Makers of solar collectors weld large aluminium frames by hand. The work is slow, and the corner seams vary from welder to welder. A builder of welding cells wants to equip these shops and needs a six-axis welding robot arm with a fixture that holds one frame, complete with torch and welding set.

One operator lays each frame in from above and clamps it. The robot then welds the inside seams of the four mitred corners. Shops will later set further fixtures round the same robot, so it must be able to turn right round. If the control fails, that turn must end at a mechanical stop, even from full speed; parts of the stop may be renewed afterwards. When power is lost, every axis must hold its position.

The hall is dry but full of spatter and grinding dust. The buyer supplies the control cabinet, which stands apart and feeds the drives from a 600 V link. The robot and the fixture are bolted to a concrete floor.

| Need | Target or limit |
|---|---|
| Volume | 300 sets a year |
| Payload | 16 kg, centre of gravity 100 mm ahead of the flange and 60 mm off its axis |
| Tool flange | ISO 9409-1-50-7-M6 |
| Reach to wrist centre | at least 2,800 mm |
| Turn about the base | at least 360° |
| Axis speeds, base to flange | 100, 80, 80, 230, 165, 249 °/s |
| Repeatability | ±0.1 mm |
| Protection | IP65 |
| Mass of the whole set | at most 1,100 kg |
| Frame to be held | 2,120 × 1,220 mm, tube 30 × 85 × 3 mm, 7.4 kg |
| Underside of the frame | 700 to 900 mm above the floor |
| Clamping force | at most 250 N at each point |
| Person leaning on the outside of the fixture | 1,000 N |

**Design reasoning**

## What a three-metre arm has to hold up

I divide the reach into a 350 mm shoulder offset, a 1,200 mm link arm and a 1,545 mm forearm whose axis runs 145 mm above the elbow. Stretched out, that gives 350 + 1,200 + √(1,545² + 145²) = 3,102 mm.

The worst static case is the arm horizontal. I estimate 100 kg for the link arm at 0.6 m from the shoulder, 100 kg for the arm at 1.3 m and 20 kg for the wrist at 2.75 m. The payload hangs at 3.01 m.

| Axis | Static need, Nm | Rated, Nm | Peak, Nm |
|---|---|---|---|
| A1 | none from gravity | 4,100 | 10,000 |
| A2 | (60 + 130 + 55 + 48) × 9.81 = 2,870 | 4,100 | 10,000 |
| A3 | (10 + 31 + 29) × 9.81 = 690 | 1,600 | 4,000 |
| A4 | 16 × 9.81 × √(0.258² + 0.06²) = 42, plus the wrist's own weight | 87 | 204 |
| A5 | the same | 87 | 204 |
| A6 | 16 × 9.81 × 0.06 = 9 | 52 | 107 |

A1 and A2 each have a motor and a cycloidal reducer of the same type: 27 Nm × 192.75 × 0.8 = 4,160 Nm. At full speed the motor gives only 15.5 Nm, or 2,390 Nm at the axis. Fast shoulder moves at full stretch must therefore be short.

## Choices that shape the arm

| Question | Chosen | Rejected, and why |
|---|---|---|
| Weight on the shoulder | reducer carries it all | A balancer: 2,870 Nm is already below the rated 4,100 |
| Wrist motors | behind the elbow | At the wrist: 24 kg moved 1.87 m adds 440 Nm to elbow and shoulder, and takes cables through A4 |
| End of A1 | lever that tips over | Fixed block: a Ø40 pin at radius 196 takes up 11.7°, leaving 348° at best |
| Cables past A1 | rolling loop round the pedestal | Through the centre: the motor's input gear runs there |
| Frame nest | blocks on slots and shims | Blocks welded to the rails: they keep the weld distortion |

## Turning more than once

A Ø40 pin under the column tips a 20 mm wear-steel lever from one polyurethane cushion to the other. This gives ±185°. I estimate that a full-speed blow ends at 155 kN. Acting 34 mm below the column, it bends the pin to 155,000 × 34 / 6,260 = 840 MPa. That is past 42CrMo4's yield of about 750. A motor still driving at 10,000 Nm roughly doubles the blow's 1.5 kJ, so pin, lever and cushions must be resized. Pin and cushions count as parts to inspect or renew after such a blow.

## Bolting steel gears to aluminium links

Twelve M16 screws at 100 kN each clamp the link arm to the shoulder reducer. Friction carries 12 × 100 kN × 0.15 × 0.1075 m = 19,350 Nm, against a peak of 10,000. A bare screw head would press the aluminium with 470 MPa; a hardened 30 mm washer brings that to 214, of 220 allowed.

## Three shafts through one forearm

The A4 and A5 motors drive concentric tubes through toothed belts. The A6 motor drives the rod inside them directly. At 249 °/s and 100:1 the rod turns at 4,150 rpm. Left free over 1,440 mm, a 12 mm rod whirls at about 700 rpm. Three ball bearings in urethane tyres cut its longest span to about 475 mm and raise that to about 6,500.

Bevel pairs and belts in the wrist lead A5 and A6 onward. Their strain wave gears come last, so bevel backlash reaches the axis divided by 100. The gears bear less than the 6 Nm motors could deliver, so the amplifiers limit the current.

## Pieces and how they are made

At 300 a year, sand-casting patterns pay and the castings can be cored hollow.

| Pieces | Material | Process | What it asks of the shape |
|---|---|---|---|
| Base frame, column | ductile iron | sand cast, machined | drafted walls, raised pads under many milled faces |
| Link arm, arm housing, extension, wrist castings | aluminium A356, T6 | sand cast, machined | the same; iron would weigh 2.6 times as much |
| Motor plate, fork covers | aluminium 6061-T6 | milled | two set-ups |
| Drum covers, cable guard | steel DC01 | laser cut, rolled | 2 mm sheet, plain cylinders |
| Wrist shafts, trunnion, tool flange | 42CrMo4 | turned | on the shafts, seats between shoulders and circlips |
| Bevel gears, one cut on its shaft | 16MnCr5 | turned, milled, case hardened | shims set the mesh; pairs are run in |
| Pulleys | steel C45 | turned, milled | grooves open at one end |
| Drive tubes and rod | steel S355 | sawn, turned, ground | splined sleeves welded on |
| Fixture | steel S235 | tube sawn, plate laser cut, welded | square ends and mitres |

Motors with brakes, reducers, bearings, seals, belts, toggle clamps, torch and welding set are bought.

## A nest that is set after welding

The fixture is welded mostly from square tube. Twelve stations each have a block, a 200 N toggle clamp and a shim of 0.5 to 6 mm. The blocks slide ±6 mm onto a master frame and are then screwed tight. The frame is pushed against one long and one short side; the other blocks stand off 1.5 mm. The corner clamps stand on the mitres, so only inside seams can be welded here.

A 1,000 N load at the middle of the longest 30 mm brace gives 1,000 × 1,490 / 4 / 2,480 = 150 MPa, below the steel's 235. The 10 mm corner plates stand out 145 mm but bear less: loaded at the outer edge, 1,000 × 145 / 3,500 = 41 MPa.

## Cables

Twelve screened cables leave two boxes at the rear of the base and loop round the pedestal. Four end at the column's two motors; the other eight climb the link arm in conduit. None enters the wrist. I estimate that the loop bends to a radius of 55 to 76 mm, depending on how it is laid. The thickest cable is 14.5 mm and must bear five diameters, 72.5 mm. A tight lay falls below that, so the track must first hold the loop to 72.5 mm; then it needs a life test.

## Building and servicing it

1. Fit the stop, cable guard, boxes and A1 reducer to the base, then lower the column.
2. Add the A2 drive and the link arm.
3. On a bench, build the arm with the A4 tube, extension and wrist. Slide in the A5 tube and then the A6 rod from the rear, one spline at a time.
4. Hang the arm and fit the A3 motor.
5. Lay the cables, close the covers, fill with oil and zero the axes at their gauges.

A hatch under the arm reaches the rear belts. The lower motors shift 1.5 mm each way to tension them.

## Check against the brief

| Target | Verdict |
|---|---|
| 300 a year | processes suit it; not costed |
| Payload 16 kg | met statically on every axis, with estimated link masses |
| Tool flange | met: Ø63 register, Ø31.5 recess, Ø50 hole circle |
| Reach 2,800 mm | met, 3,102 |
| Turn 360° | met, 370° |
| Stop from full speed | open until its parts are resized; then to be tested |
| Axis speeds | to be tested; A2 at full stretch only in short moves |
| Repeatability | to be tested; no encoders on the outputs |
| Hold without power | brake on every motor; to be tested |
| IP65 | seals and gaskets fitted; to be tested |
| Mass 1,100 kg | met by estimate: 700 + 140 + 110 = 950 |
| Four inside corners | joint angles found for three, all within travel; those for the fourth, the farthest, still to be found |
| 600 V link | motors rated 600 V, their power plugs 630 and the drive contacts in the base's socket at least 690; the cables' rating is still to be specified |
| Frame 2,120 × 1,220 mm | met: held with 1.5 mm of play in length and in width before clamping |
| Frame underside | met, 815 mm at nominal shims |
| Clamping 250 N | met, 200 |
| 1,000 N on the outside of the fixture | met, 150 MPa in the longest brace |
| Bolted to concrete | holes for four M20 at the base and two M12 per fixture foot; anchor loads not worked out yet |

Besides the cable loop and the stop of A1, three weak spots remain. The A5 cushions protect its gear only up to an estimated 40 °/s, so its 165 °/s calls for thicker ones; until then it is inspected after a faster blow. The conduit at the elbow bends tightly near the end of A3's travel; its radius there has yet to be calculated. The bevel teeth are not ground after hardening; a run must show their noise and wear.

design.py (build123d, millimetres) builds the pieces and their assembly, and ends with product, the parts list, where each made piece names the folder of its shop programs. Its other words: bodies: what moves as one, the first standing still; joins: how the copies of a body hold; joints: a tree, each at 0 in the pose drawn; stops: copies that meet at the end of a range; couples: gears, screws, belts and cables; followers: pushed along until they touch; cables: drawn only; order: each copy with the way it comes from, and how far; show: about six seconds of the product at work; stands: false if it is held, hung or bolted down; mounted: what a wall, door or bench holds; pushed: stays until it is moved on; yearly: how many are made in a year; spec: the ratings, loads, sizes and flows of such a product; drives: what moves each axis; tools: tool points with their payload; harnesses: wires and cables with their ends, holds and runs, cut to length. Part 1 of 6:

FILE: design.py
import math
from bisect import bisect
from collections import namedtuple
from functools import cache
from itertools import accumulate

from build123d import *


# ---------------------------------------------------------------- kinds of size
DRILL_POINT, TWIST_DRILL_POINT = 140, 118
# Holes: kind is "clear" (for a screw of d, counterbored by sink), "drill", "notch", "ream", "tap" or "tap through"; pitch is given for a fine thread, spot for a wider counterbore.
Holes = namedtuple("Holes", "face spots d depth kind sink point pitch spot", defaults=("clear", 0, DRILL_POINT, None, None))
# Seat: a round recess; hole is the opening in its floor, None where it is cut from the solid. A fit is H7, with a lead-in.
Seat = namedtuple("Seat", "face d depth hole fit", defaults=(None, False))
# Turned: steps (diameter, from, to) along z; grooves are steps too.
Turned = namedtuple("Turned", "outside inside grooves inner_grooves", defaults=((), (), ()))
Teeth = namedtuple("Teeth", "module count width")
Cycloidal = namedtuple("Cycloidal", "outer spigot boss length flange_top flange_seat crank_radius case_screws case_m carrier_screws carrier_m dowel")
StrainWave = namedtuple("StrainWave", "outer spigot boss bore length flange_top flange_seat case_screws output_screws output_m")
Servo = namedtuple("Servo", "side corners length flange pilot screws m shaft shaft_length key sockets")
Pulley = namedtuple("Pulley", "teeth bore hub hub_length lip", defaults=(0,))  # lip: the bore of a rim that caps the tube's end and its bearing
Buffer = namedtuple("Buffer", "d height m radius level lug clocking")  # lug is half the thickness of the link arm's lug, clocking its angle from the link arm's x
Socket = namedtuple("Socket", "m pitch thread height reach plug_d plug_length")


def polar(radius, angle, centre=(0, 0)):
    return centre[0] + radius * math.cos(math.radians(angle)), centre[1] + radius * math.sin(math.radians(angle))


def ring(pitch_circle, count, first=0, centre=(0, 0)):
    return tuple(polar(pitch_circle / 2, first + 360 * k / count, centre) for k in range(count))


def grid(xs, ys):
    return tuple((x, y) for x in xs for y in ys)


def both(value):
    return -value, value


def oblong(width, height, radius, x=0, y=0):
    """The corner circles of a rounded rectangle."""
    return tuple((x + u * (width / 2 - radius), y + v * (height / 2 - radius), radius) for u, v in ((1, 1), (-1, 1), (-1, -1), (1, -1)))


def facing(way, x=0, y=0, z=0):
    """The plane through a point that looks along "+X", "-Z" and so on."""
    normal = [(axis == way[1]) * (1 if way[0] == "+" else -1) for axis in "XYZ"]
    return Plane((x, y, z), x_dir=(0, 1, 0) if way[1] == "X" else (1, 0, 0), z_dir=normal)


def radial(radius, angle, level, centre=(0, 0), lean=0):
    """The plane that looks outward from an axis along z, and upward by the lean of a drafted wall."""
    out, rise = polar(1, lean)
    return Plane((*polar(radius, angle, centre), level), x_dir=(*polar(-rise, angle), out), z_dir=(*polar(out, angle), rise))


CENTRE = ((0, 0),)

# ---------------------------------------------------------------- axes
# Column, link arm, arm and wrist are drawn with x forward, y up and z along the shoulder axis, toward the link arm.
SHOULDER_OFFSET, SHOULDER_HEIGHT = 350, 815
LINK_LENGTH, ELBOW_OFFSET, FOREARM_LENGTH, FLANGE_DISTANCE = 1200, 145, 1545, 158
POSE = {"A1": 76.5, "A2": -131, "A3": 157, "A4": 0, "A5": 103, "A6": 0}
RANGE = {"A1": (-185, 185), "A2": (-135, 35), "A3": (-120, 158), "A4": (-350, 350), "A5": (-130, 130), "A6": (-350, 350)}
BASE_HEADING = -103.5
SHOULDER, ELBOW = (SHOULDER_OFFSET, SHOULDER_HEIGHT), (0, -ELBOW_OFFSET)

# ---------------------------------------------------------------- standards
# Screws in the drives are class 12.9, and every screw is set with a locking compound that also seals its thread
# A head or washer that bears on aluminium is tightened to press with 220 MPa at most
# Pieces that are too large for the tumbler are deburred by hand before they are coated
# Machined joints without a gasket or ring are closed with flange sealant
GLAND_PAD, BRACKET_PAD, CLAMP_PAD, LOAD_PAD, GATE_PAD, CROWN_PAD = (58, 94), (56, 28), (34, 68), (80, 46), (52, 60), (74, 60)
DRAFT, LEAD_IN, EDGE_BREAK = 1.5, 0.8, 0.5
SLIP, WIDE_SLIP, PUSH_FIT = 0.04, 0.12, 0.02  # off a small spigot, a wide spigot, and a shaft or pilot that is pushed in by hand
# Beside a round pin or a close pilot stands a diamond pin; its lands lie across the line between the two, so that their distance may be 0.12 off.
DIAMOND_LAND, DIAMOND_WAIST = 0.16, 0.75  # shares of its diameter
DIAMOND_FIT = 0.02  # interference of its p6 shank with a reamed hole
RING_FIT, ALLOY_FIT = 0.01, 0.03  # interference of a turning bearing ring with its seat in steel (k5, N6) and in aluminium (P6); standing rings slide into H7
PITCH = {3: 0.5, 4: 0.7, 5: 0.8, 6: 1, 8: 1.25, 10: 1.5, 12: 1.75, 16: 2, 20: 2.5}
CLEARANCE = {3: 3.4, 4: 4.5, 5: 5.5, 6: 6.6, 8: 9, 10: 11, 12: 13.5, 16: 17.5, 20: 24}
HEAD = {3: 5.5, 4: 7, 5: 8.5, 6: 10, 8: 13, 10: 16, 12: 18, 16: 24}  # ISO 4762
COUNTERBORE = {4: 8, 5: 10, 6: 11, 8: 15, 10: 18, 12: 20, 16: 26, 20: 44}
HEX_KEY = {3: 2.5, 4: 3, 5: 4, 6: 5, 8: 6, 10: 8, 12: 10, 16: 14}
BEARINGS = {"6701": (12, 18, 4), "6705": (25, 32, 4), "6801": (12, 21, 5), "6804": (20, 32, 7), "6805": (25, 37, 7), "6900": (10, 22, 6), "6901": (12, 24, 6), "6908": (40, 62, 12),
            "6008": (40, 68, 15), "6201": (12, 32, 10)}
# groove diameter and thickness of circlips DIN 472 and DIN 471, and of snap rings SW
CIRCLIPS = {24: (25.2, 1.2), 32: (33.7, 1.2), 68: (71, 2.5), 10: (9.6, 1), 20: (19, 1.2), 12: (11.4, 1), 25: (24.2, 1.2), 40: (39, 1.5)}
GROOVE_PLAY = 0.1
HARD_WASHERS, MOTOR_WASHER = {12: (13, 24, 3), 16: (17, 30, 4)}, (6.4, 17, 3)  # EN 14399-6, DIN 6340
KEY, KEY_LENGTH, KEYSEAT_DEPTH = 3, 10, 1.8  # DIN 6885 A
KEYWAY_DEPTH = {3: 1.4, 6: 2.8, 10: 3.3}
BELT_PITCH, BELT_WIDTH, BELT_BACK, BELT_CORD = 5, 9, 1.7, 0.57  # HTD 5M
GROOVE_WIDTH, GROOVE_DEPTH = 3.2, 2.2
STUD_M, STUD_LENGTH = 8, 10
PLUG_M, PLUG_PITCH, PLUG_LENGTH = 16, 1.5, 10  # DIN 906
WRIST_PLUG_M, WRIST_PLUG_PITCH, WRIST_PLUG_LENGTH = 10, 1, 8  # DIN 906
EARTH_M, EARTH_LENGTH, EARTH_COLLAR = 10, 10, 7
EYEBOLT_M, EYEBOLT_THREAD = 16, 28  # for eyebolts DIN 580 of 700 kg each, which come out again once the robot stands
INPUT_SEAL, WRIST_SEAL, TRUNNION_SEAL, PINION_SEAL, CROSS_SEAL, INNER_SEAL = (50, 72, 8), (115, 130, 8), (40, 62, 7), (20, 28, 4), (15, 24, 7), (12, 18, 3)  # lip seals
SEAL_OVERSIZE, O_RING_CORD, FACE_RING_BORE = 0.2, 3, 80


def clip_groove(size, z, side=1):
    """The groove of a circlip that lies against a face at z, above it (side 1) or below."""
    d, thickness = CIRCLIPS[size]
    return d, *sorted((z, z + side * (thickness + GROOVE_PLAY)))


# ---------------------------------------------------------------- mastering gauges
# A dial gauge on the cartridge presses the sprung pin onto the next link; where the pin sinks deepest into that link's notch, the axis stands at its mastering angle.
MASTERING = {"A2": -90, "A3": 90}  # the other axes are mastered at 0
LONG_REACH, SHORT_REACH, GAUGE_GAP, GAUGE_PIN_D, GAUGE_STEM_D, GAUGE_STEM_END = 70, 21, 1.5, 6, 4, 11
GAUGE = Turned(((STUD_M, -STUD_LENGTH, 0), (20, 0, 3), (15, 3, 8)), grooves=((6.2, -2, 0),))
GAUGE_BORES = (GAUGE_STEM_D, -STUD_LENGTH, 1), (8, 1, 8)
GAUGE_SPRING_D, GAUGE_WIRE, GAUGE_SPRING_FITTED, GAUGE_SPRING_FREE = 6, 0.5, 8, 11
GAUGE_CLIP, GAUGE_CLIP_AT, GAUGE_CAP_HEIGHT = (3.2, 7, 0.6), GAUGE_BORES[1][1] + GAUGE_SPRING_FITTED, 11  # DIN 6799
# A long gauge's seat, and the track on the hub that passes its pin, are milled in one set-up with the bore that centres the axis: the gap holds 0.15.
GAUGE_STOCK, GAUGE_CUTTER, GAUGE_SEAT, TRACK_HALF, TRACK_OVERRUN = 3, 20, 32, 8, 8


def gauge_holes(axis, face, wall):
    """The cartridge's thread and the reamed guide of a long pin."""
    return {f"{axis} gauge": Holes(face, CENTRE, STUD_M, STUD_LENGTH + 2, "tap"), f"{axis} gauge guide": Holes(face, CENTRE, GAUGE_PIN_D, wall, "ream")}


def gauge_seat(face):
    """The floor of the slot that is milled across a gauge's boss; its y looks outward."""
    return Plane(face.from_local_coords((-GAUGE_SEAT / 2, 0, GAUGE_CUTTER / 2)), x_dir=face.y_dir, z_dir=face.x_dir)


def notch(face):
    return Holes(face.offset(0.3), CENTRE, GAUGE_PIN_D, 0.5, "notch", point=TWIST_DRILL_POINT)


# ---------------------------------------------------------------- bought drives
MAIN_GEAR = Cycloidal(325, 278, 250, 120, 40, 80, 70, ring(304, 24, 7.5), 12, tuple(p for k, p in enumerate(ring(215, 16)) if k % 4 != 2), 16, ((75, 0),))
ELBOW_GEAR = Cycloidal(238, 198, 176, 100, 35, 65, 50, ring(220, 16, 11.25), 10, ring(146, 12, 15), 12, ((56, 0),))
WRIST_GEAR = StrainWave(110, 88, 84, 34, 38, 8, 24, ring(100, 12, 15), ring(70, 8, 22.5), 5)
FLANGE_GEAR = StrainWave(88, 68, 66, 24, 34, 8, 20, ring(78, 8, 22.5), ring(50, 8, 22.5), 4)
MAIN_RATIO, ELBOW_RATIO, WRIST_RATIO = 192.75, 201, 100
MAIN_MOTOR = Servo(192, 250, 270, 16, 180, ring(215, 4, 45), 12, 32, 58, 10, ((0, -180), (0, -226)))
WRIST_MOTOR = Servo(126, 160, 180, 12, 110, ring(130, 4, 45), 8, 19, 40, 6, ((-19, -146), (19, -146)))
MOTOR_PILOT_HEIGHT, MOTOR_PILOT_DEPTH, CARRIER_PILOT = 4, 6, 5
INPUT_HUB_END, INPUT_PINION, INPUT_PASSAGE = 66, 28, 56
DRAW_THREAD = Holes(facing("+Z", z=MAIN_MOTOR.shaft_length), CENTRE, 8, 22, "tap")  # in the motor's shaft, for the screw that holds the input gear
M23, M40 = Socket(23, 1, 10, 24, 28, 27, 52), Socket(40, 1.5, 16, 32, 42, 46, 80)  # angled motor sockets with their plugs
ELBOW_MOTOR_CLOCKING = 156
A1_OUTPUT, A1_MOTOR_FACE = 490, 545  # above the foot
SIDE_OUTPUT, A2_MOTOR_FACE, A3_MOTOR_FACE, SHROUD_END = 130, -70, -92, 120  # along z


def motor_seats(face):
    """Pilot, lip seal and passage for the input gear under a main motor"""
    seal = face.offset(-MOTOR_PILOT_DEPTH)
    return {"motor pilot": Seat(face, MAIN_MOTOR.pilot, MOTOR_PILOT_DEPTH, fit=True),
            "seal seat": Seat(seal, *INPUT_SEAL[1:], fit=True),
            "input passage": Seat(seal.offset(-INPUT_SEAL[2]), INPUT_PASSAGE, 46)}


# ---------------------------------------------------------------- base
FOOT_SIDE, FOOT_CORNER, FOOT_HEIGHT, BASE_CHAMFER, ANCHOR_PITCH = 660, 70, 35, 1, 530
LOCATING_D, LOCATING_SPOTS, FOOT_EYEBOLTS = 20, ring(660, 2, 63), grid(both(90), both(302))  # the bedplate has a round and a flat-sided locating pin
DRUM_D, DRUM_SHEET, DRUM_FROM, DRUM_TOP, DRUM_HALF_ANGLE = 560, 2, 42, 406, 89.7
PLINTH_D, PLINTH_WALL, PLINTH_TOP = DRUM_D - 2 * DRUM_SHEET, 18, 68
PEDESTAL_D, PEDESTAL_FOOT_D, PEDESTAL_WALL = 342, 360, 16
PEDESTAL_TOP = A1_OUTPUT - MAIN_GEAR.flange_seat
SUMP_FLOOR = PEDESTAL_TOP - 62
BASE_HOLLOW = ((PEDESTAL_FOOT_D - 2 * PEDESTAL_WALL + 2, 0), (PEDESTAL_D - 2 * PEDESTAL_WALL + 2, SUMP_FLOOR - PEDESTAL_WALL, 20))
BOX_PAD, BOX_PAD_WIDTH, BOX_PAD_TOP, BOX_LEVEL, BOX_SPREAD = 304, 180, 200, 120, 101
DRAIN_ANGLES, DRAIN_WIDTH = (135, 315), 20
STOP_FACE, STOP_BOSS, STOP_PIVOT_LEVEL, STOP_PIVOT_D, PIVOT_M, PIVOT_SHOULDER, PIVOT_THREAD, PIVOT_SUNK = 180, 44, 144, 25, 20, 40, 27, 18  # ISO 7379
STOP_THICKNESS, STOP_EYE, STOP_TIP, STOP_ARM, STOP_SWING, STOP_LIFT = 20, 45, 15, 250, 13.5, 1.5
STOP_FLANK = STOP_SWING - math.degrees(math.asin((STOP_EYE - STOP_TIP) / STOP_ARM))
CUSHION_THICKNESS, CUSHION_WIDTH, CUSHION_LENGTH, CUSHION_BEVEL, CUSHION_FROM = 40, 32, 120, (16, 8), 95
STOP_RIB_TOP, STOP_RIB_RADIUS = 348, 218
STOP_PIN_D, STOP_PIN_LENGTH, STOP_PIN_DEPTH, STOP_SCREW_M, STOP_SCREW_AT = 40, 104, 70, 8, 20
GUARD_D, GUARD_AT, GUARD_HALF_ANGLE, GUARD_LEVELS, GUARD_SCREWS, GUARD_POST = 440, 6, 179.9, (70, 338), grid((*both(55), *both(98)), (92,)), 58
GUARD_NOTCHES = ((19, 37, 290), (104, GUARD_HALF_ANGLE, 170))  # on each side, from, to and top: round a rib's crest, and where the cables come in
GLIDE_WIDTH, GLIDE_SHEET, GLIDE_HALF_ANGLE, GLIDE_RAMP, GLIDE_RAMP_ANGLE = 56, 3, 45, 30, 20
FLOOR_D, FLOOR_HALF_ANGLE, FLOOR_RELIEF = PLINTH_D - 4, 101, (20, 206)  # the relief's centre and radius, round the ribs
SKIRT_D, SKIRT_FROM, SKIRT_HALF_ANGLE, SKIRT_CLOCKING, SKIRT_FLANGE = 460, GUARD_LEVELS[1] + 5, 120, 10, 22
SKIRT_SCREWS = tuple(polar((SKIRT_D - SKIRT_FLANGE) / 2 - DRUM_SHEET, angle) for angle in (*both(38), *both(114)))
LOOP_RADIUS, LOOP_CLAMP_ANGLE, LOOP_CLAMP_LEVEL = 240, 240, 52
TRUNK_BORE, TRUNK_WALL, TRUNK_RISE, TRUNK_FOOT, TRUNK_SCREWS = 36.5, 3.5, 40, (76, 30), grid(both(28), (0,))
CLAMP_BORE, CLAMP_RISE, CLAMP_FOOT, CLAMP_LENGTH, CLAMP_SCREWS = 35, 30, 10, 30, grid((0,), both(24))
CLIP_BORE, CLIP_RISE = 23, 26
DRUM_SCREW_LEVEL, DRUM_SCREW_ANGLES = 55, (20, 70, 110, 150, 210, 250, 290, 340)
DRUM_NOTCH_ANGLE, DRUM_NOTCH_TOP = 20.5, BOX_PAD_TOP + 2
SEAM_BAR, SEAM_SCREW_ANGLE, SEAM_LEVELS = (44, 6), 2.5, (100, 240, 380)
DRUM_SEAL_GRIP, DRUM_SEAL_WALL, DRUM_SEAL_LIP, DRUM_SEAL_PINCH = 10, 2.5, 526, 0.5

BOX_SIZE, BOX_DEPTH, BOX_WALL, BOX_CORNER, LID_SHEET, GASKET, GASKET_SQUEEZED = (200, 148), 120, 6, 14, 5, 1, 0.8
LID_FOAM, LID_SPACER = 3, (5.3, 8, 2)  # the lid is screwed tight onto spacers, which squeezes its foam by a third all round and bonds it to the box
BOX_PORT, BOX_PORT_D, BOX_SCREWS, BOX_LUG = -58, 50, grid((-78, -28), both(42)), 66
LID_SCREWS = grid(both(90), both(64)) + grid((0,), both(BOX_LUG))
GROMMET_SPOTS = tuple(polar(15, angle) for angle in (60, 300, 0, 120, 180, 240))  # a bore for each axis's cable
GROMMET_BORES = (14.3, 14.3, 9.8, 8, 8, 8), 6 * (5.3,)  # a little under the motor cables and the resolver cables
GROMMET_FLANGE_D, GROMMET_TOP, SCREEN_PLATE_TOP = 58, 12, 16
BOARD_SIZE, BOARD_CORNER, BOARD_CENTRE, BOARD_LEVEL, BOARD_THICKNESS, BOARD_SCREWS = (96, 100), 3, 33, 16, 1.6, grid(both(42), both(44))
POWER_SOCKET_AT, POWER_CUTOUT, POWER_INSERT, POWER_SOCKET_SCREWS = -48, (36, 112), 8, grid(both(16), both(65))  # Han 24 B bulkhead housing
MODULE_PITCH, MODULE_COUNT = 14.7, 6  # Han-Modular frame
EARTH_BAR, EARTH_BAR_FOOT, EARTH_BAR_PITCH, EARTH_BAR_WAYS = (74, 10, 14), 2, 9, 8  # on two of the motor box's board bosses
DATA_SOCKET_AT, DATA_CUTOUT, DATA_INSERT, DATA_SOCKET_SCREWS = 66, 20, 10, grid(both(10), both(10))  # M23 square flange

BASE_TOP, BASE_REAR, BASE_FRONT = facing("+Z", z=PEDESTAL_TOP), facing("-X", -BOX_PAD, 0, BOX_LEVEL), facing("+X", STOP_FACE, 0, STOP_PIVOT_LEVEL)
LOOP_CLAMP_FACE = Plane((*polar(LOOP_RADIUS, LOOP_CLAMP_ANGLE), LOOP_CLAMP_LEVEL), x_dir=(*polar(1, LOOP_CLAMP_ANGLE + 90), 0), z_dir=(0, 0, 1))
BASE_SEATS = {"reducer spigot": Seat(BASE_TOP, MAIN_GEAR.spigot, 36, 266, True)}
BASE_HOLES = {
    "reducer screws": Holes(BASE_TOP, MAIN_GEAR.case_screws, 12, 24, "tap"),
    "anchors": Holes(facing("+Z", z=FOOT_HEIGHT), grid(both(ANCHOR_PITCH / 2), both(ANCHOR_PITCH / 2)), 20, FOOT_HEIGHT, sink=3),
    "locating holes": Holes(facing("+Z", z=FOOT_HEIGHT), LOCATING_SPOTS, LOCATING_D, FOOT_HEIGHT + 1, "ream"),
    "eyebolts": Holes(facing("+Z", z=FOOT_HEIGHT), FOOT_EYEBOLTS, EYEBOLT_M, FOOT_HEIGHT, "tap through"),
    "trunk clamp": Holes(LOOP_CLAMP_FACE, TRUNK_SCREWS, 6, 14, "tap"),
    "box screws": Holes(BASE_REAR, tuple((side * (BOX_SPREAD + x), y) for side in both(1) for x, y in BOX_SCREWS), 6, 16, "tap"),
    "cable ports": Holes(BASE_REAR, grid(both(BOX_SPREAD + BOX_PORT), (0,)), BOX_PORT_D, 50, "drill"),
    "pivot thread": Holes(BASE_FRONT, CENTRE, PIVOT_M, PIVOT_SUNK + PIVOT_THREAD, "tap through"),
    "pivot shoulder": Holes(BASE_FRONT, CENTRE, STOP_PIVOT_D, PIVOT_SUNK - 1, "ream", point=TWIST_DRILL_POINT),
    "earth stud": Holes(facing("+Z", -280, 195, FOOT_HEIGHT), CENTRE, EARTH_M, 14, "tap"),
    "oil drain": Holes(radial(PEDESTAL_D / 2 + 2, 90, PEDESTAL_TOP - 50), CENTRE, PLUG_M, 48, "tap through", pitch=PLUG_PITCH),
    **{f"guard screw at {a}": Holes(Plane(Pos(GUARD_AT, 0) * radial(GUARD_D / 2 - DRUM_SHEET, a, z).location), CENTRE, 6, 10, "tap") for a, z in GUARD_SCREWS},
    **{f"drum screw at {a}": Holes(radial(PLINTH_D / 2, a, DRUM_SCREW_LEVEL), CENTRE, 6, 10, "tap") for a in DRUM_SCREW_ANGLES}}
STOP_HOLES = {"eye": Holes(facing("+Z", z=STOP_THICKNESS), CENTRE, STOP_PIVOT_D, STOP_THICKNESS + 1, "ream")}
STOP_PIN_HOLES = {"stop screw": Holes(radial(STOP_PIN_D / 2, 180, STOP_SCREW_AT), CENTRE, STOP_SCREW_M, 16, "tap")}
POWER_SOCKET_HOLES = {"socket screws": Holes(facing("+Z", POWER_SOCKET_AT, 0, LID_SHEET), POWER_SOCKET_SCREWS, 4, LID_SHEET, "tap through")}
DATA_SOCKET_HOLES = {"socket screws": Holes(facing("+Z", DATA_SOCKET_AT, 0, LID_SHEET), DATA_SOCKET_SCREWS, 3, LID_SHEET, "tap through")}
BOX_RIM, BOX_EARTH = facing("+Z", z=BOX_DEPTH), facing("+Z", -53, 46, 25)
BOX_HOLES = {
    "fixing screws": Holes(facing("-Z"), BOX_SCREWS, 6, BOX_WALL + 3),
    "cable port": Holes(facing("-Z", BOX_PORT), CENTRE, BOX_PORT_D, BOX_WALL, "drill"),
    "lid screws": Holes(BOX_RIM, LID_SCREWS, 5, 11, "tap")}
BOX_BOSS_HOLES = {"board screws": Holes(facing("+Z", BOARD_CENTRE, 0, BOARD_LEVEL), BOARD_SCREWS, 3, 8, "tap"), "earth stud": Holes(BOX_EARTH, CENTRE, EARTH_M, 12, "tap")}

# ---------------------------------------------------------------- rotating column
TABLE_D, TABLE_UNDERSIDE, TABLE_TOP, TABLE_RECESS = 540, 412, 440, 356
TABLE_PROFILE = ((TABLE_D, TABLE_TOP, 10), (412, TABLE_TOP, 14), (380, 522, 40), (260, 536, 6), (248, A1_MOTOR_FACE, 0))  # diameter, height, blend
RING_D, RING_END, RING_BORE = 350, -175, 284
TOWER = ((*SHOULDER, 168), (-135, 585, 65), (-178, 440, 24), (178, 440, 24))
TOWER_NEAR, TOWER_FAR, TOWER_EDGE, CHEEK_INSIDE, WELL_FRONT = -166, 84, 18, -142, 156
TOWER_ROOM = ((385, 668, 14), (190, 765, 14), (190, 476, 14))
TOWER_WINDOW = ((300, 606, 14), (200, 670, 14), (200, 570, 14), (255, 562, 14))
CHEEK_PANEL, CHEEK_PANEL_DEPTH = ((300, 820, 112), (105, 610, 30), (215, 560, 30)), 9
# Peak torque presses the shoulder's buffer with 15 MPa and the elbow's with 20; buffers and cushions are renewed after a blow at full speed.
SHOULDER_BUFFER, ELBOW_BUFFER = Buffer(63, 40, 10, 215, 120, 30, -25), Buffer(40, 40, 8, 156, 148, 22, 180)
LUG_CORNER, LUG_ROOT, ELBOW_STOP_TOP = 10, 118, 166
SHOULDER_HUB, ELBOW_LINK_HUB, SIDE_GAUGE_LEVEL = 296, 228, 140
A1_GAUGE_ANGLE, A1_GAUGE_LEVEL, A2_GAUGE_ANGLE, A3_GAUGE_ANGLE = 57, 472, 143, sum(RANGE["A3"]) / 2
GLAND_AT, GLAND_LEVEL, LOOP_GUIDE_AT = polar(238, 160), 474, polar(248, 118)
TRUNK_PASSAGE = {TABLE_UNDERSIDE: ((0, 0, 24), (-7, 32, 24)), GLAND_LEVEL: ((0, 0, 22), (0, 1, 22))}  # flared for the trunk's bend
STOP_PIN_RADIUS, VENT_RADIUS, VENT_ANGLE, VENT_LEVEL = 196, 196, 191.25, 514
STOP_PIN_BOSS, STOP_SCREW_WALL = ((60, 0), (58, STOP_PIN_DEPTH + 10, 8)), 12
TABLE_EYEBOLTS, EYEBOLT_BOSS, EYEBOLT_LEVEL = (polar(238, -138), polar(238, 105)), ((44, -18), (40, 0)), 456  # with the crown's, they stand round the column's centre of gravity
BRACKET_SHEET, BRACKET_BEND, BRACKET_LEVEL, BRACKET_SCREWS = 6, 6, 450, grid(both(18), (0,))

COLUMN_FOOT, COLUMN_TOP = facing("-Y", y=A1_OUTPUT - CARRIER_PILOT), facing("+Y", y=A1_MOTOR_FACE)
COLUMN_SHROUD, COLUMN_MOTOR = facing("+Z", *SHOULDER, SHROUD_END), facing("-Z", *SHOULDER, A2_MOTOR_FACE)
COLUMN_GEAR = facing("+Z", *SHOULDER, SIDE_OUTPUT - MAIN_GEAR.flange_seat)
GLAND_FACE = Plane((GLAND_AT[0], GLAND_LEVEL, GLAND_AT[1]), x_dir=(GLAND_AT[0], 0, GLAND_AT[1]), z_dir=(0, 1, 0))
LOOP_GUIDE_FACE = Plane((LOOP_GUIDE_AT[0], TABLE_UNDERSIDE, LOOP_GUIDE_AT[1]), x_dir=(-LOOP_GUIDE_AT[1], 0, LOOP_GUIDE_AT[0]), z_dir=(0, -1, 0))
SKIRT_FACE = facing("-Y", y=TABLE_UNDERSIDE).rotated((0, SKIRT_CLOCKING, 0))
COLUMN_BRACKET_FACE = Plane((20, BRACKET_LEVEL, 234), x_dir=(math.cos(math.radians(25)), 0, math.sin(math.radians(25))), z_dir=(0, 1, 0))
COLUMN_VENT, A1_GAUGE = (Plane((x, level, z), x_dir=(0, 1, 0), z_dir=(x, 0, z)) for (x, z), level in (
    (polar(VENT_RADIUS, VENT_ANGLE), VENT_LEVEL), (polar(MAIN_GEAR.spigot / 2 + GAUGE_GAP + LONG_REACH, A1_GAUGE_ANGLE), A1_GAUGE_LEVEL)))
A2_NOTCH_RADIUS, A3_NOTCH_RADIUS = (hub / 2 - 3 - GAUGE_STOCK for hub in (SHOULDER_HUB, ELBOW_LINK_HUB))  # less the hubs' draft
A2_GAUGE_RADIUS, A3_GAUGE_RADIUS = (radius + GAUGE_GAP + LONG_REACH for radius in (A2_NOTCH_RADIUS, A3_NOTCH_RADIUS))
GAUGE_DRAFT = GAUGE_STOCK + SIDE_GAUGE_LEVEL * math.tan(math.radians(DRAFT))
A2_GAUGE = radial(A2_GAUGE_RADIUS, A2_GAUGE_ANGLE, SIDE_GAUGE_LEVEL, SHOULDER)
STOP_SCREW_FACE = facing("-X", -STOP_PIN_RADIUS - STOP_PIN_D / 2 - STOP_SCREW_WALL, TABLE_UNDERSIDE + STOP_PIN_DEPTH - STOP_SCREW_AT)
COLUMN_CLIP_FACE, COLUMN_CROWN = facing("-Z", 20, 560, TOWER_NEAR), facing("+Y", SHOULDER_OFFSET, SHOULDER_HEIGHT + RING_D / 2 + 1)
COLUMN_GATE = facing("+X", SHOULDER_OFFSET + RING_D / 2 + 1, SHOULDER_HEIGHT)
COLUMN_DRAIN, COLUMN_DRAIN_SPOT = radial(TOWER[0][2], -45, -16, SHOULDER), ((0, 68),)  # square to the tower's front wall, up to the floor of the shoulder's oil chamber
COLUMN_SEATS = {
    "carrier pilot": Seat(COLUMN_FOOT, MAIN_GEAR.boss, CARRIER_PILOT, fit=True),
    "stop pin": Seat(facing("-Y", -STOP_PIN_RADIUS, TABLE_UNDERSIDE), STOP_PIN_D, STOP_PIN_DEPTH, fit=True),
    **{f"A1 {name}": seat for name, seat in motor_seats(COLUMN_TOP).items()},
    "shroud": Seat(COLUMN_SHROUD, MAIN_GEAR.outer + 3, SHROUD_END - COLUMN_GEAR.origin.Z, MAIN_GEAR.outer - 4),
    "reducer face": Seat(COLUMN_GEAR.offset(3), MAIN_GEAR.outer - 10, 3, 266),
    "reducer spigot": Seat(COLUMN_GEAR, MAIN_GEAR.spigot, 36, 266, True),
    "A2 motor face": Seat(COLUMN_MOTOR.offset(4), MAIN_MOTOR.corners + 6, 4),
    **{f"A2 {name}": seat for name, seat in motor_seats(COLUMN_MOTOR).items()}}
COLUMN_HOLES = {
    "carrier screws": Holes(COLUMN_TOP, MAIN_GEAR.carrier_screws, 16, A1_MOTOR_FACE - A1_OUTPUT, sink=18),
    "carrier dowel": Holes(COLUMN_FOOT.offset(-CARRIER_PILOT), MAIN_GEAR.dowel, 10, 13, "ream"),
    "A1 motor screws": Holes(COLUMN_TOP, MAIN_MOTOR.screws, 12, 23, "tap"),
    "A2 motor screws": Holes(COLUMN_MOTOR, MAIN_MOTOR.screws, 12, 23, "tap"),
    "reducer screws": Holes(COLUMN_GEAR, MAIN_GEAR.case_screws, 12, 24, "tap"),
    "loop guide": Holes(LOOP_GUIDE_FACE, TRUNK_SCREWS, 6, 13, "tap"),
    "skirt screws": Holes(SKIRT_FACE, SKIRT_SCREWS, 6, 13, "tap"),
    "gland screws": Holes(GLAND_FACE, grid((0,), both(38)), 6, GLAND_LEVEL - TABLE_UNDERSIDE, "tap through"),
    "bracket screws": Holes(COLUMN_BRACKET_FACE, BRACKET_SCREWS, 6, BRACKET_LEVEL - TABLE_UNDERSIDE, "tap through"),
    "cable clip": Holes(COLUMN_CLIP_FACE, CENTRE, STUD_M, 13, "tap"),
    **gauge_holes("A1", A1_GAUGE, 42), **gauge_holes("A2", A2_GAUGE, 40),
    "A1 oil vent": Holes(COLUMN_VENT, CENTRE, PLUG_M, 14, "tap", pitch=PLUG_PITCH),
    "A1 oil way": Holes(COLUMN_VENT.offset(-14), CENTRE, 14, VENT_RADIUS - 36, "drill"),
    "stop screw": Holes(STOP_SCREW_FACE, CENTRE, STOP_SCREW_M, STOP_SCREW_WALL + 2),
    "table eyebolts": Holes(facing("+Y", y=EYEBOLT_LEVEL), TABLE_EYEBOLTS, EYEBOLT_M, EYEBOLT_THREAD, "tap"),
    "crown eyebolt": Holes(COLUMN_CROWN, ((12, 8),), EYEBOLT_M, EYEBOLT_THREAD, "tap"),
    "oil filler": Holes(COLUMN_CROWN, ((-20, 16),), PLUG_M, 47, "tap through", pitch=PLUG_PITCH),
    "oil drain": Holes(COLUMN_DRAIN, COLUMN_DRAIN_SPOT, PLUG_M, 16, "tap", pitch=PLUG_PITCH),
    "drain way": Holes(COLUMN_DRAIN.offset(-16), COLUMN_DRAIN_SPOT, 14, 46, "drill")}

# ---------------------------------------------------------------- link arm
LINK_INSIDE, LINK_PARTING, LINK_WALL, LINK_WEB = 170, 228, 12, 39
LINK_ROWS = ((-158, -158, 158, 320), (10, -158, 158, 320), (150, -138, 162, 320), (520, -116, 148, 308),
             (930, -94, 136, 290), (1100, -114, 131, 285), (1190, -128, 128, 284), (1328, -128, 128, 284))  # x, front, rear, outer face
LINK_FULLNESS = 5
LinkHead = namedtuple("LinkHead", "x gear hub cover_face opening")
SHOULDER_HEAD, ELBOW_HEAD = LinkHead(0, MAIN_GEAR, SHOULDER_HUB, 326, 252), LinkHead(LINK_LENGTH, ELBOW_GEAR, ELBOW_LINK_HUB, 290, 184)
LINK_HEEL, HEEL_PAD = facing("-X", LINK_ROWS[0][0] - 0.5, 0, LINK_PARTING + 10), (56, 26)  # where the gate is cut off
COVER_SHEET, COVER_LAP = 3, 16
LINK_CLAMPS, LINK_CLAMP_FACE = (440, 760), 316
LINK_LUGS = {end: (buffer, Pos(head.x, 0) * Rot(0, 0, buffer.clocking)) for end, head, buffer in (("shoulder", SHOULDER_HEAD, SHOULDER_BUFFER), ("elbow", ELBOW_HEAD, ELBOW_BUFFER))}
LUG_BUTTRESS = 52
# The carrier screws stand on hardened washers and pull 100 kN (M16) and 55 kN (M12): friction then carries 19000 Nm at the shoulder and 7200 Nm at the elbow.
LINK_SEATS, LINK_HOLES = {}, {"conduit clamps": Holes(facing("+Z", z=LINK_CLAMP_FACE), tuple((x, y) for x in LINK_CLAMPS for _, y in CLAMP_SCREWS), 6, 14, "tap")}
for end, head in (("shoulder", SHOULDER_HEAD), ("elbow", ELBOW_HEAD)):
    LINK_SEATS[f"{end} pilot"] = Seat(facing("-Z", head.x, 0, SIDE_OUTPUT - CARRIER_PILOT), head.gear.boss, CARRIER_PILOT, fit=True)
    _, washer_d, washer = HARD_WASHERS[head.gear.carrier_m]
    LINK_HOLES[f"{end} carrier screws"] = Holes(facing("+Z", head.x, 0, SIDE_OUTPUT + LINK_WEB), head.gear.carrier_screws, head.gear.carrier_m, LINK_WEB, sink=2 + washer, spot=washer_d + 2)
    LINK_HOLES[f"{end} dowel"] = Holes(facing("-Z", head.x, 0, SIDE_OUTPUT), head.gear.dowel, 10, 13, "ream")
    LINK_HOLES[f"{end} cover screws"] = Holes(facing("+Z", head.x, 0, head.cover_face), ring(head.opening + COVER_LAP + 2, 6), 5, 11, "tap")
for (end, (buffer, lug)), angle in grid(LINK_LUGS.items(), both(90)):
    LINK_HOLES[f"{end} buffer at {angle}"] = Holes(Plane(lug * radial(buffer.lug, angle, buffer.level, (buffer.radius, 0), -DRAFT).location), CENTRE, buffer.m, 13, "tap")
Track = namedtuple("Track", "floor radius first last")  # the cutter's way round a hub, between two angles
LINK_TRACKS = {}
for axis, head, radius, angle, sense in (("A2", SHOULDER_HEAD, A2_NOTCH_RADIUS, A2_GAUGE_ANGLE, 1), ("A3", ELBOW_HEAD, A3_NOTCH_RADIUS, A3_GAUGE_ANGLE, -1)):
    first, last = sorted(angle + sense * end for end in RANGE[axis])
    LINK_TRACKS[axis] = Track(facing("+Z", head.x, 0, SIDE_GAUGE_LEVEL + TRACK_HALF), radius + GAUGE_CUTTER / 2, first - TRACK_OVERRUN, last + TRACK_OVERRUN)
    LINK_HOLES[f"{axis} notch"] = notch(radial(radius, angle + sense * MASTERING[axis], SIDE_GAUGE_LEVEL, (head.x, 0)))

# ---------------------------------------------------------------- arm housing, motor plate, extension
ARM_REAR, ARM_FRONT, ARM_WALL, ARM_RIM = -220, 445, 9, 18
ARM_ROWS = ((ARM_REAR, 82, -128, -197, 138, 38), (-165, 81, -126, -198, 119, 42), (-100, 79, -120, -196, 95, 48), (0, 78, -110, -185, 85, 52),
            (100, 78, -85, -140, 84, 55), (200, 78, -45, -76, 82, 58), (300, 78, -22, -44, 80, 62), (430, 78, -11, -19, 79, 67))
# a row: x, radius round the shafts, upper and lower corner centres, half width, corner radius
ELBOW_D, ELBOW_WIDTH, ELBOW_EDGE, ELBOW_HUB = 350, 144, 34, 264
ELBOW_KEEL, ELBOW_KEEL_WIDTH = ((70, -270, 24), (-122, -288, 24), (-45, -330, 24), (52, -330, 24)), 44
JOINT_FLANGE_D, JOINT_FLANGE, JOINT_SPIGOT, JOINT_SCREWS, JOINT_DOWEL = 190, 17, 120, ring(172, 12, 15), ((86, 0),)
REAR_BULKHEAD, BULKHEAD, GEAR_SEAT_FOOT = -150, 26, 30
LOWER_MOTOR_DROP, LOWER_MOTOR_SPREAD = 162, 66
PLATE_THICKNESS, PLATE_BOSS, PLATE_STEP = 15, 32, -84
PLATE_SCREWS = grid((-226,), both(66)) + grid((-162,), both(129))
PLATE_BOSS_SCREWS, PLATE_DOWELS = ((73, 0), *grid((-45,), both(98))), ((-227, 0), (0, 79))
ARM_PAD_X, ARM_SIDE_PAD, ARM_TOP_PAD = 385, 86, 84
WRIST_JOINT = -255  # from the wrist centre
EXTENSION_LENGTH = FOREARM_LENGTH + WRIST_JOINT - ARM_FRONT
WRIST_D, WRIST_FLANGE, WRIST_NECK, WRIST_SCREWS, WRIST_SPIGOT, WRIST_DOWEL = 160, 13, 135, ring(146, 10), 110, (polar(71, 18),)
EXTENSION_PROFILE = ((JOINT_FLANGE_D, 0, 0), (JOINT_FLANGE_D, JOINT_FLANGE, 0), (157, JOINT_FLANGE, 0), (157, JOINT_FLANGE + 5, 0), (151, JOINT_FLANGE + 12, 10), (140, 330, 900),
                     (131, EXTENSION_LENGTH - WRIST_FLANGE - 10, 10), (WRIST_NECK, EXTENSION_LENGTH - WRIST_FLANGE - 5, 0), (WRIST_NECK, EXTENSION_LENGTH - WRIST_FLANGE, 0),
                     (WRIST_D, EXTENSION_LENGTH - WRIST_FLANGE, 0), (WRIST_D, EXTENSION_LENGTH, 0))
EXTENSION_ROOM = ((100, -6, 0), (100, 24, 0), (133, 50, 20), (124, 330, 900), (115, EXTENSION_LENGTH - 44, 20), (100, EXTENSION_LENGTH - 16, 0), (100, EXTENSION_LENGTH, 0))

ARM_BACK, ARM_NOSE, ARM_BEARING = facing("-X", ARM_REAR), facing("+X", ARM_FRONT), facing("-X", REAR_BULKHEAD)
ARM_SHROUD, ARM_MOTOR = facing("+Z", *ELBOW, SHROUD_END), facing("-Z", *ELBOW, A3_MOTOR_FACE)
ARM_GEAR = facing("+Z", *ELBOW, SIDE_OUTPUT - ELBOW_GEAR.flange_seat)
ARM_BRACKET_FACE = Plane((ARM_PAD_X, -10, ARM_SIDE_PAD), x_dir=(0, 1, 0), z_dir=(0, 0, 1))
ARM_LOAD_FACE, LOAD_SCREWS = facing("+Y", 330, ARM_TOP_PAD), grid(both(30), both(14))
A3_GAUGE, ARM_CLAMP_FACE = radial(A3_GAUGE_RADIUS, A3_GAUGE_ANGLE, SIDE_GAUGE_LEVEL, ELBOW), facing("-Z", 75, 10, -90)
# Through the hatch the rear belts are led onto the motors' pulleys and plucked for their tension; the side port reaches the set screws and the coupling.
HATCH_FACE, HATCH_WINDOW, HATCH_SCREWS = facing("-Y", -182, -246), oblong(36, 130, 8), grid(both(17), both(74))
HATCH = ((19, 75, 8), (-19, 75, 8), (-21, 0, 8), (-19, -75, 8), (19, -75, 8), (21, 0, 8))
SIDE_PORT, SIDE_PORT_D = facing("-Z", -176, 0, -98), 40
# The elbow's oil drains through the keel with the forearm level. It is filled with the filler on top, until it runs from the keel's hole: three quarters full.
OIL_WAY_X, OIL_WAY_D, OIL_WAY_TUBE, SUMP_RADIUS, ARM_FILLER = 10, 14, 34, 88, radial(ELBOW_D / 2, -22.5, 0, ELBOW)
REAR_BEARING_DEPTH = 21
ARM_SEATS = {
    "shroud": Seat(ARM_SHROUD, ELBOW_GEAR.outer + 4, SHROUD_END - ARM_GEAR.origin.Z, ELBOW_GEAR.outer - 4),
    "reducer face": Seat(ARM_GEAR.offset(3), ELBOW_GEAR.outer - 10, 3, 186),
    "reducer spigot": Seat(ARM_GEAR, ELBOW_GEAR.spigot, 30, 188, True),
    "motor clearance": Seat(ARM_MOTOR.offset(16), MAIN_MOTOR.corners + 16, 16, MAIN_MOTOR.pilot),
    "motor face": Seat(ARM_MOTOR.offset(3), MAIN_MOTOR.corners - 20, 3),
    **motor_seats(ARM_MOTOR),
    "side port": Seat(SIDE_PORT, SIDE_PORT_D, 32),
    "bulkhead face": Seat(ARM_BEARING.offset(3), 84, 3, 50),
    "rear bearing": Seat(ARM_BEARING, 68, REAR_BEARING_DEPTH, 50, True),
    "rear bearing shoulder": Seat(ARM_BEARING.offset(-REAR_BEARING_DEPTH), 63, 7, 50),
    "extension spigot": Seat(ARM_NOSE, JOINT_SPIGOT, 7, fit=True),
    "middle bearing": Seat(ARM_NOSE.offset(-7), 62, BULKHEAD, 50, True)}
ARM_HOLES = {
    "reducer screws": Holes(ARM_GEAR, ELBOW_GEAR.case_screws, 10, 23, "tap"),
    "motor screws": Holes(ARM_MOTOR, ring(215, 4, 45 - ELBOW_MOTOR_CLOCKING), 12, 23, "tap"),
    "plate screws": Holes(ARM_BACK, PLATE_SCREWS + PLATE_BOSS_SCREWS, 6, 14, "tap"),
    "plate dowels": Holes(ARM_BACK, PLATE_DOWELS, 6, 8, "ream"),
    "extension screws": Holes(ARM_NOSE, JOINT_SCREWS, 8, 16, "tap"),
    "extension dowel": Holes(ARM_NOSE, JOINT_DOWEL, 6, 8, "ream"),
    "bracket screws": Holes(ARM_BRACKET_FACE, BRACKET_SCREWS, 6, 24, "tap through"),
    "load screws": Holes(ARM_LOAD_FACE, LOAD_SCREWS, 6, 20, "tap through"),
    "conduit clamp": Holes(ARM_CLAMP_FACE, CLAMP_SCREWS, 6, 13, "tap"),
    "hatch screws": Holes(HATCH_FACE, HATCH_SCREWS, 5, 10.5, "tap"),
    **gauge_holes("A3", A3_GAUGE, 56),
    "oil plug": Holes(facing("-Y", OIL_WAY_X, -355), CENTRE, PLUG_M, 16, "tap", pitch=PLUG_PITCH),
    "oil way": Holes(facing("-Y", OIL_WAY_X, -339), CENTRE, OIL_WAY_D, 140, "drill"),
    "sump drain": Holes(ARM_GEAR.offset(-ARM_SEATS["reducer spigot"].depth), ((OIL_WAY_X, -SUMP_RADIUS),), OIL_WAY_D - 1, 33, "drill"),
    "oil filler": Holes(ARM_FILLER, CENTRE, PLUG_M, 16, "tap", pitch=PLUG_PITCH),
    "filler way": Holes(ARM_FILLER.offset(-16), CENTRE, OIL_WAY_D, 104, "drill")}
# the motor plate lies on z = 0, with x up the arm's section and z to the rear
PLATE_FACE, PLATE_BOSS_FACE = facing("+Z", z=PLATE_THICKNESS), facing("+Z", z=PLATE_BOSS)
PLATE_MOTORS = {"A4": facing("+Z", -LOWER_MOTOR_DROP, -LOWER_MOTOR_SPREAD, PLATE_THICKNESS), "A5": facing("+Z", -LOWER_MOTOR_DROP, LOWER_MOTOR_SPREAD, PLATE_THICKNESS), "A6": PLATE_BOSS_FACE}
MOTOR_SHIFT = {"A4": 1.5, "A5": 1.5, "A6": 0}  # each way: a lower motor is levered off the plate's step to tension its belt, then screwed tight
MOTOR_SCREW_M = {"A4": 6, "A5": 6, "A6": WRIST_MOTOR.m}
PLATE_SEATS = {f"{axis} pilot": Seat(face, WRIST_MOTOR.pilot + 2 * MOTOR_SHIFT[axis], face.origin.Z + 0.5, fit=True) for axis, face in PLATE_MOTORS.items()}
PLATE_HOLES = {
    **{f"{axis} motor screws": Holes(face, WRIST_MOTOR.screws, MOTOR_SCREW_M[axis], face.origin.Z, "tap through") for axis, face in PLATE_MOTORS.items()},
    "lower screws": Holes(PLATE_FACE, PLATE_SCREWS, 6, PLATE_THICKNESS, sink=PLATE_THICKNESS - 8),
    "upper screws": Holes(PLATE_BOSS_FACE, PLATE_BOSS_SCREWS, 6, PLATE_BOSS, sink=PLATE_BOSS - 8),
    "dowels": Holes(facing("-Z"), tuple((x, -y) for x, y in PLATE_DOWELS), 6, 9, "ream")}
EXTENSION_NOSE = facing("+Z", z=EXTENSION_LENGTH)
EXTENSION_SEATS = {"wrist spigot": Seat(EXTENSION_NOSE, WRIST_SPIGOT, 6, 96, True)}
EXTENSION_HOLES = {
    "flange screws": Holes(facing("-Z"), JOINT_SCREWS, 8, JOINT_FLANGE),
    "flange dowel": Holes(facing("-Z"), JOINT_DOWEL, 6, 9, "ream"),
    "wrist screws": Holes(EXTENSION_NOSE, WRIST_SCREWS, 6, WRIST_FLANGE),
    "wrist dowel": Holes(EXTENSION_NOSE, WRIST_DOWEL, 6, 8, "ream")}

# ---------------------------------------------------------------- wrist drive train
PULLEY_FACE, PULLEY_FLANGE, PULLEY_RIM, PULLEY_LIP = 12, 2, 3, 1.5
PULLEY_HALF = (PULLEY_FACE + PULLEY_FLANGE) / 2
REAR_TEETH, WRIST_TEETH = 40, 30
A5_BELT_X, A4_BELT_X = -189, -165.5  # middle of each belt, from the elbow
A4_MOTOR_PULLEY, A5_MOTOR_PULLEY = Pulley(REAR_TEETH, 19, 40, 56), Pulley(REAR_TEETH, 19, 40, 32)
A4_SHAFT_PULLEY, A5_SHAFT_PULLEY = Pulley(REAR_TEETH, 40, 52, 8, 34), Pulley(REAR_TEETH, 25, 37, 8, 18)
WRIST_PULLEY = Pulley(WRIST_TEETH, 10, 0, 0)
SET_SCREW_M, SET_SCREW_LENGTH = 4, 6
DriveShaft = namedtuple("DriveShaft", "d bore rear spline_end spline sleeve")  # rear from the elbow, spline_end from the wrist centre
A4_SHAFT = DriveShaft(40, 35, A4_BELT_X - PULLEY_HALF + PULLEY_LIP, -250, Teeth(1, 28, 18), 46)
A5_SHAFT = DriveShaft(25, 20, A5_BELT_X - PULLEY_HALF + PULLEY_LIP, -272, Teeth(0.7, 26, 18), 30)
A6_SHAFT = DriveShaft(12, 0, -210, -294, Teeth(0.6, 16, 18), 18)
SPLINE_ANGLE, SPLINE_PLAY, SPLINE_RUNOUT, SLEEVE_SOCKET, SLEEVE_GAP = 25, 0.06, 14, 18, 1
A4_RUNOUT_D = 25.2  # the groove behind the A4 wave generator's spline, over which the sleeve's teeth float
MIDDLE_BEARING_X, TUBE_KEY_AT, SEAT_STOCK = 422, 14, 0.5

# Sealed ball bearings in urethane tyres carry each inner shaft in the tube round it; their spans put its first whirl above 6000 rpm.
# The tyres (70 Shore A) take up the scatter of the drawn bores; their squeeze closes an outer ring by 0.002.
A5_STEADIES, A6_STEADIES, TYRE_SQUEEZE = (520, 1230), (280, 750, 1220), 0.3
SHAFT_BEARINGS = {A4_SHAFT: (("6008", REAR_BULKHEAD + REAR_BEARING_DEPTH - BEARINGS["6008"][2]), ("6908", MIDDLE_BEARING_X)),
                  A5_SHAFT: (("6805", A4_SHAFT.rear), *(("6705", x) for x in A5_STEADIES)),
                  A6_SHAFT: (("6801", A5_SHAFT.rear), *(("6701", x) for x in A6_STEADIES))}
# (face, side) of the snap rings: one behind the rear bearing, which locates the shaft, and one ahead of every bearing
SHAFT_RINGS = {shaft: ((row[0][1], -1), *((x + BEARINGS[size][2], 1) for size, x in row)) for shaft, row in SHAFT_BEARINGS.items()}
COUPLING_D, COUPLING_FROM, COUPLING_LENGTH = 40, -246, 48
BIG_BEVEL, SMALL_BEVEL = Teeth(2, 27, 8), Teeth(2, 16, 6)  # mitre pairs, stub teeth; they are run in as pairs, as no machine here grinds bevel teeth
BEVEL_TOE = {BIG_BEVEL: 21, SMALL_BEVEL: 12}
BEVEL_ADDENDUM, BEVEL_DEDENDUM, BEVEL_BACKLASH, BEVEL_BACK, BEVEL_BORE, BEVEL_HUB, PINION_HUB = 0.8, 1.1, 0.14, 36, 10, 20, 25
SHIM = 0.5  # chosen from 0.3 to 0.7 to set each mesh
GEAR_SHIM, CARTRIDGE_SHIM = (BEVEL_BORE, 16, SHIM), (76, WRIST_GEAR.spigot - 0.3, SHIM)  # the first is DIN 988
CROSS_AXIS = -125
ROLLER_AT, ROLLER_D, ROLLER_HUB, ROLLER_THROW, ROLLER_SCREW_SEAT = (-58, 20.8), 26, 17, 2, 13  # an eccentric on the back of each wrist belt
POCKET_FLOOR, TRUNNION_FLANGE, A5_OUTPUT, TOOL_FLANGE_HEIGHT, WAVE_HUB = 68, 6, -60, 16, 14
A6_OUTPUT = FLANGE_DISTANCE - TOOL_FLANGE_HEIGHT
A5_WAVE_AT, A6_WAVE_AT = -A5_OUTPUT - WRIST_GEAR.length, A6_OUTPUT - FLANGE_GEAR.length
GEAR_KEY_AT, PULLEY_KEY_AT, WAVE_KEY_AT = 28, 80, A6_WAVE_AT + WAVE_HUB / 2
WRIST_PULLEY_AT, WRIST_PULLEY_END = (PULLEY_KEY_AT + z for z in both(PULLEY_HALF))
GEAR_SHOULDER = BEVEL_BACK + SHIM
CROSS_BEARINGS, PINION_BEARINGS, NOSE_BEARING, THRUST_BEARING, SUPPORT_BEARING = (42, 58), (BEVEL_BACK, 48.5), 46, 93, 32
PILOT_FLOOR, THRUST_BEARING_END, CARTRIDGE_END = GEAR_SHOULDER + BEARINGS["6900"][2], THRUST_BEARING + BEARINGS["6201"][2], PINION_BEARINGS[1] + BEARINGS["6804"][2]
# Gears, pulleys and wave generators are pushed onto their keys by hand, and held between a shoulder and a circlip.
HUB_SEAT, JOURNAL, SHAFT_TIP = BEVEL_BORE - PUSH_FIT / 2, 12 + RING_FIT, 2.2
GEAR_SEAT = (HUB_SEAT, BEVEL_TOE[SMALL_BEVEL] - SHAFT_TIP, GEAR_SHOULDER)
CROSS_CIRCLIP, NOSE_CIRCLIP = clip_groove(24, CROSS_BEARINGS[1] + BEARINGS["6901"][2]), clip_groove(32, THRUST_BEARING_END)
CROSS_COLLAR = (CROSS_SEAL[0], CROSS_BEARINGS[0] + BEARINGS["6901"][2], CROSS_BEARINGS[1])
PULLEY_END = (CROSS_COLLAR, (JOURNAL, CROSS_BEARINGS[1], WRIST_PULLEY_AT), (HUB_SEAT, WRIST_PULLEY_AT, WRIST_PULLEY_END + SHAFT_TIP))
CROSS_SHAFT = Turned((GEAR_SEAT, (JOURNAL, GEAR_SHOULDER, CROSS_COLLAR[1]), *PULLEY_END),
                     grooves=(*(clip_groove(BEVEL_BORE, toe, -1) for toe in BEVEL_TOE.values()), clip_groove(BEVEL_BORE, WRIST_PULLEY_END)))
STUB_SHAFT = Turned(((HUB_SEAT, A5_WAVE_AT - SHAFT_TIP, A5_WAVE_AT + WAVE_HUB), (JOURNAL, A5_WAVE_AT + WAVE_HUB, CROSS_COLLAR[1]), *PULLEY_END),
                    grooves=(clip_groove(BEVEL_BORE, A5_WAVE_AT, -1), clip_groove(BEVEL_BORE, WRIST_PULLEY_END)))
NOSE_COLLAR = (15, NOSE_BEARING + BEARINGS["6901"][2], THRUST_BEARING)
FLANGE_SHAFT = Turned((GEAR_SEAT, (JOURNAL, GEAR_SHOULDER, NOSE_COLLAR[1]), NOSE_COLLAR, (JOURNAL, THRUST_BEARING, A6_WAVE_AT), (HUB_SEAT, A6_WAVE_AT, A6_WAVE_AT + WAVE_HUB + SHAFT_TIP)),
                      grooves=(clip_groove(BEVEL_BORE, BEVEL_TOE[SMALL_BEVEL], -1), clip_groove(BEVEL_BORE, A6_WAVE_AT + WAVE_HUB)))
INNER_END, PINION_END = A6_SHAFT.spline_end - CROSS_AXIS, CROSS_AXIS - A5_SHAFT.spline_end
# The inner seal passes clear over the spline's 10.8 tips, and a 15 degree cone opens its lip onto the shank.
INNER_SPLINE_D, INNER_SHANK_FROM, SEAL_CONE = A6_SHAFT.spline.module * (A6_SHAFT.spline.count + 2), INNER_END + A6_SHAFT.spline.width + SPLINE_RUNOUT, 2.2
INNER_SHAFT = Turned(((A6_SHAFT.d - PUSH_FIT / 2, INNER_SHANK_FROM + SEAL_CONE, BEVEL_TOE[SMALL_BEVEL]), (BEVEL_BORE + RING_FIT, BEVEL_TOE[SMALL_BEVEL], PILOT_FLOOR + SHAFT_TIP)),
                     grooves=((8, INNER_SHANK_FROM - SPLINE_RUNOUT, INNER_SHANK_FROM), clip_groove(12, -BEVEL_TOE[BIG_BEVEL]), clip_groove(BEVEL_BORE, PILOT_FLOOR)))
PINION_SHANK = Turned(((20 + RING_FIT, BEVEL_BACK, 60), (19.6, 60, PINION_END)), grooves=(clip_groove(20, CARTRIDGE_END), (16.2, PINION_END - 18 - SPLINE_RUNOUT, PINION_END - 18)))
PINION_BORE, HEAD_BEARING_END, HEAD_SEAL_END = 13, BEVEL_TOE[BIG_BEVEL] + BEARINGS["6801"][2], 30
PINION_SEATS = ((BEARINGS["6801"][1] - RING_FIT, BEVEL_TOE[BIG_BEVEL], HEAD_BEARING_END), (INNER_SEAL[1], HEAD_BEARING_END, HEAD_SEAL_END))  # the inner shaft's second bearing and its seal
CARTRIDGE = Turned(((WRIST_GEAR.spigot - SLIP, BEVEL_BACK, CARTRIDGE_END),), ((32, BEVEL_BACK, 43), (PINION_SEAL[1], 43, PINION_BEARINGS[1]), (32, PINION_BEARINGS[1], CARTRIDGE_END)))
# The swing housing's bearing floats on the trunnion; the reducer's crossed rollers locate axis 5.
TRUNNION = Turned(((40 - PUSH_FIT, SUPPORT_BEARING, 52), (46 - PUSH_FIT, 52, 62), (82, 62, POCKET_FLOOR)),
                  ((21, SUPPORT_BEARING, CROSS_BEARINGS[0]), (24, CROSS_BEARINGS[0], POCKET_FLOOR)), inner_grooves=(CROSS_CIRCLIP,))
# The input carrier holds the A5 input shaft's bearings, and centres the reducer's output in the fork.
CARRIER_NOSE, CARRIER_SEAT, CARRIER_TOP = 40, 66, 69
INPUT_CARRIER = Turned(((WRIST_GEAR.bore - PUSH_FIT, CARRIER_NOSE, CARRIER_SEAT), (82, CARRIER_SEAT, CARRIER_TOP)),
                       ((21, CARRIER_NOSE, CROSS_BEARINGS[0]), (24, CROSS_BEARINGS[0], CARRIER_TOP)), inner_grooves=(CROSS_CIRCLIP,))
INPUT_CARRIER_HOLES = {"screws": Holes(facing("+Z", z=CARRIER_TOP), WRIST_GEAR.output_screws, 5, CARRIER_TOP - CARRIER_SEAT)}
TRUNNION_HOLES = {"screws": Holes(facing("+Z", z=POCKET_FLOOR), ring(70, 6, 30), 4, TRUNNION_FLANGE)}

# ---------------------------------------------------------------- wrist castings
# Fork and swing housing are two sealed gear cases, each filled to a third with synthetic gear oil ISO VG 150
FORK_REAR, FORK_JOURNAL, FORK_JOURNAL_D = -195, 14, 110
SLEEVE_FIT, SLEEVE_CONE = 0.09, (0.7, 2)  # the hardened sleeve under the wrist's seal: its interference, and its 20 degree lead-in
A4_OUTPUT = FORK_REAR - WRIST_GEAR.flange_seat
HOUSING_LENGTH, HOUSING_WALL_AT = 72, A4_OUTPUT - WRIST_JOINT
HOUSING_OUTSIDE = ((WRIST_SPIGOT - 1.6, -5), (WRIST_SPIGOT - WIDE_SLIP, -4.2), (WRIST_SPIGOT - WIDE_SLIP, 0), (WRIST_D - 2, 0), (WRIST_D, 1), (WRIST_D, 50), (146, 66), (144, HOUSING_LENGTH))
HOUSING_INSIDE = ((94, -5, HOUSING_WALL_AT - 12), (52, HOUSING_WALL_AT - 12, HOUSING_WALL_AT), (WRIST_GEAR.boss, HOUSING_WALL_AT, HOUSING_WALL_AT + 3),
                  (WRIST_SEAL[0] + 3, HOUSING_WALL_AT + 3, HOUSING_LENGTH - WRIST_SEAL[2]), (WRIST_SEAL[1], HOUSING_LENGTH - WRIST_SEAL[2], HOUSING_LENGTH))
A4_GAUGE = facing("-Y", 0, -WRIST_GEAR.outer / 2 - GAUGE_GAP - SHORT_REACH, 50)
HOUSING_SEATS = {"gauge": Seat(A4_GAUGE.offset(3), 22, 3)}
HOUSING_HOLES = {
    "ring screws": Holes(facing("-Z"), WRIST_SCREWS, 6, 15, "tap"),
    "reducer screws": Holes(facing("-Z", z=HOUSING_WALL_AT - 12), WRIST_GEAR.output_screws, 5, 12),
    "dowel": Holes(facing("-Z"), tuple((x, -y) for x, y in WRIST_DOWEL), 6, 9, "ream"),
    "gauge": Holes(A4_GAUGE, CENTRE, STUD_M, SHORT_REACH, "tap through")}
FORK_BOSS = 70
FORK_ROWS = ((FORK_REAR + FORK_JOURNAL, 71, 71, 2), (-160, 71, 79, 2.4), (-135, 68, 85, 3.2), (-108, 55, 86, 4), (-80, 49, 86, 4.5),
             (-45, 60, 86, 5), (-5, FORK_BOSS, 86, 5), (FORK_BOSS, FORK_BOSS, 86, 5))  # x, half height, half width, fullness
FORK_GAP, FORK_FAR_PAD, FORK_PAD_D, COVER_FACE, FORK_COVER = 61, 54, 88, 89, 6
NOSE_D, NOSE_ROOM = 90, 49
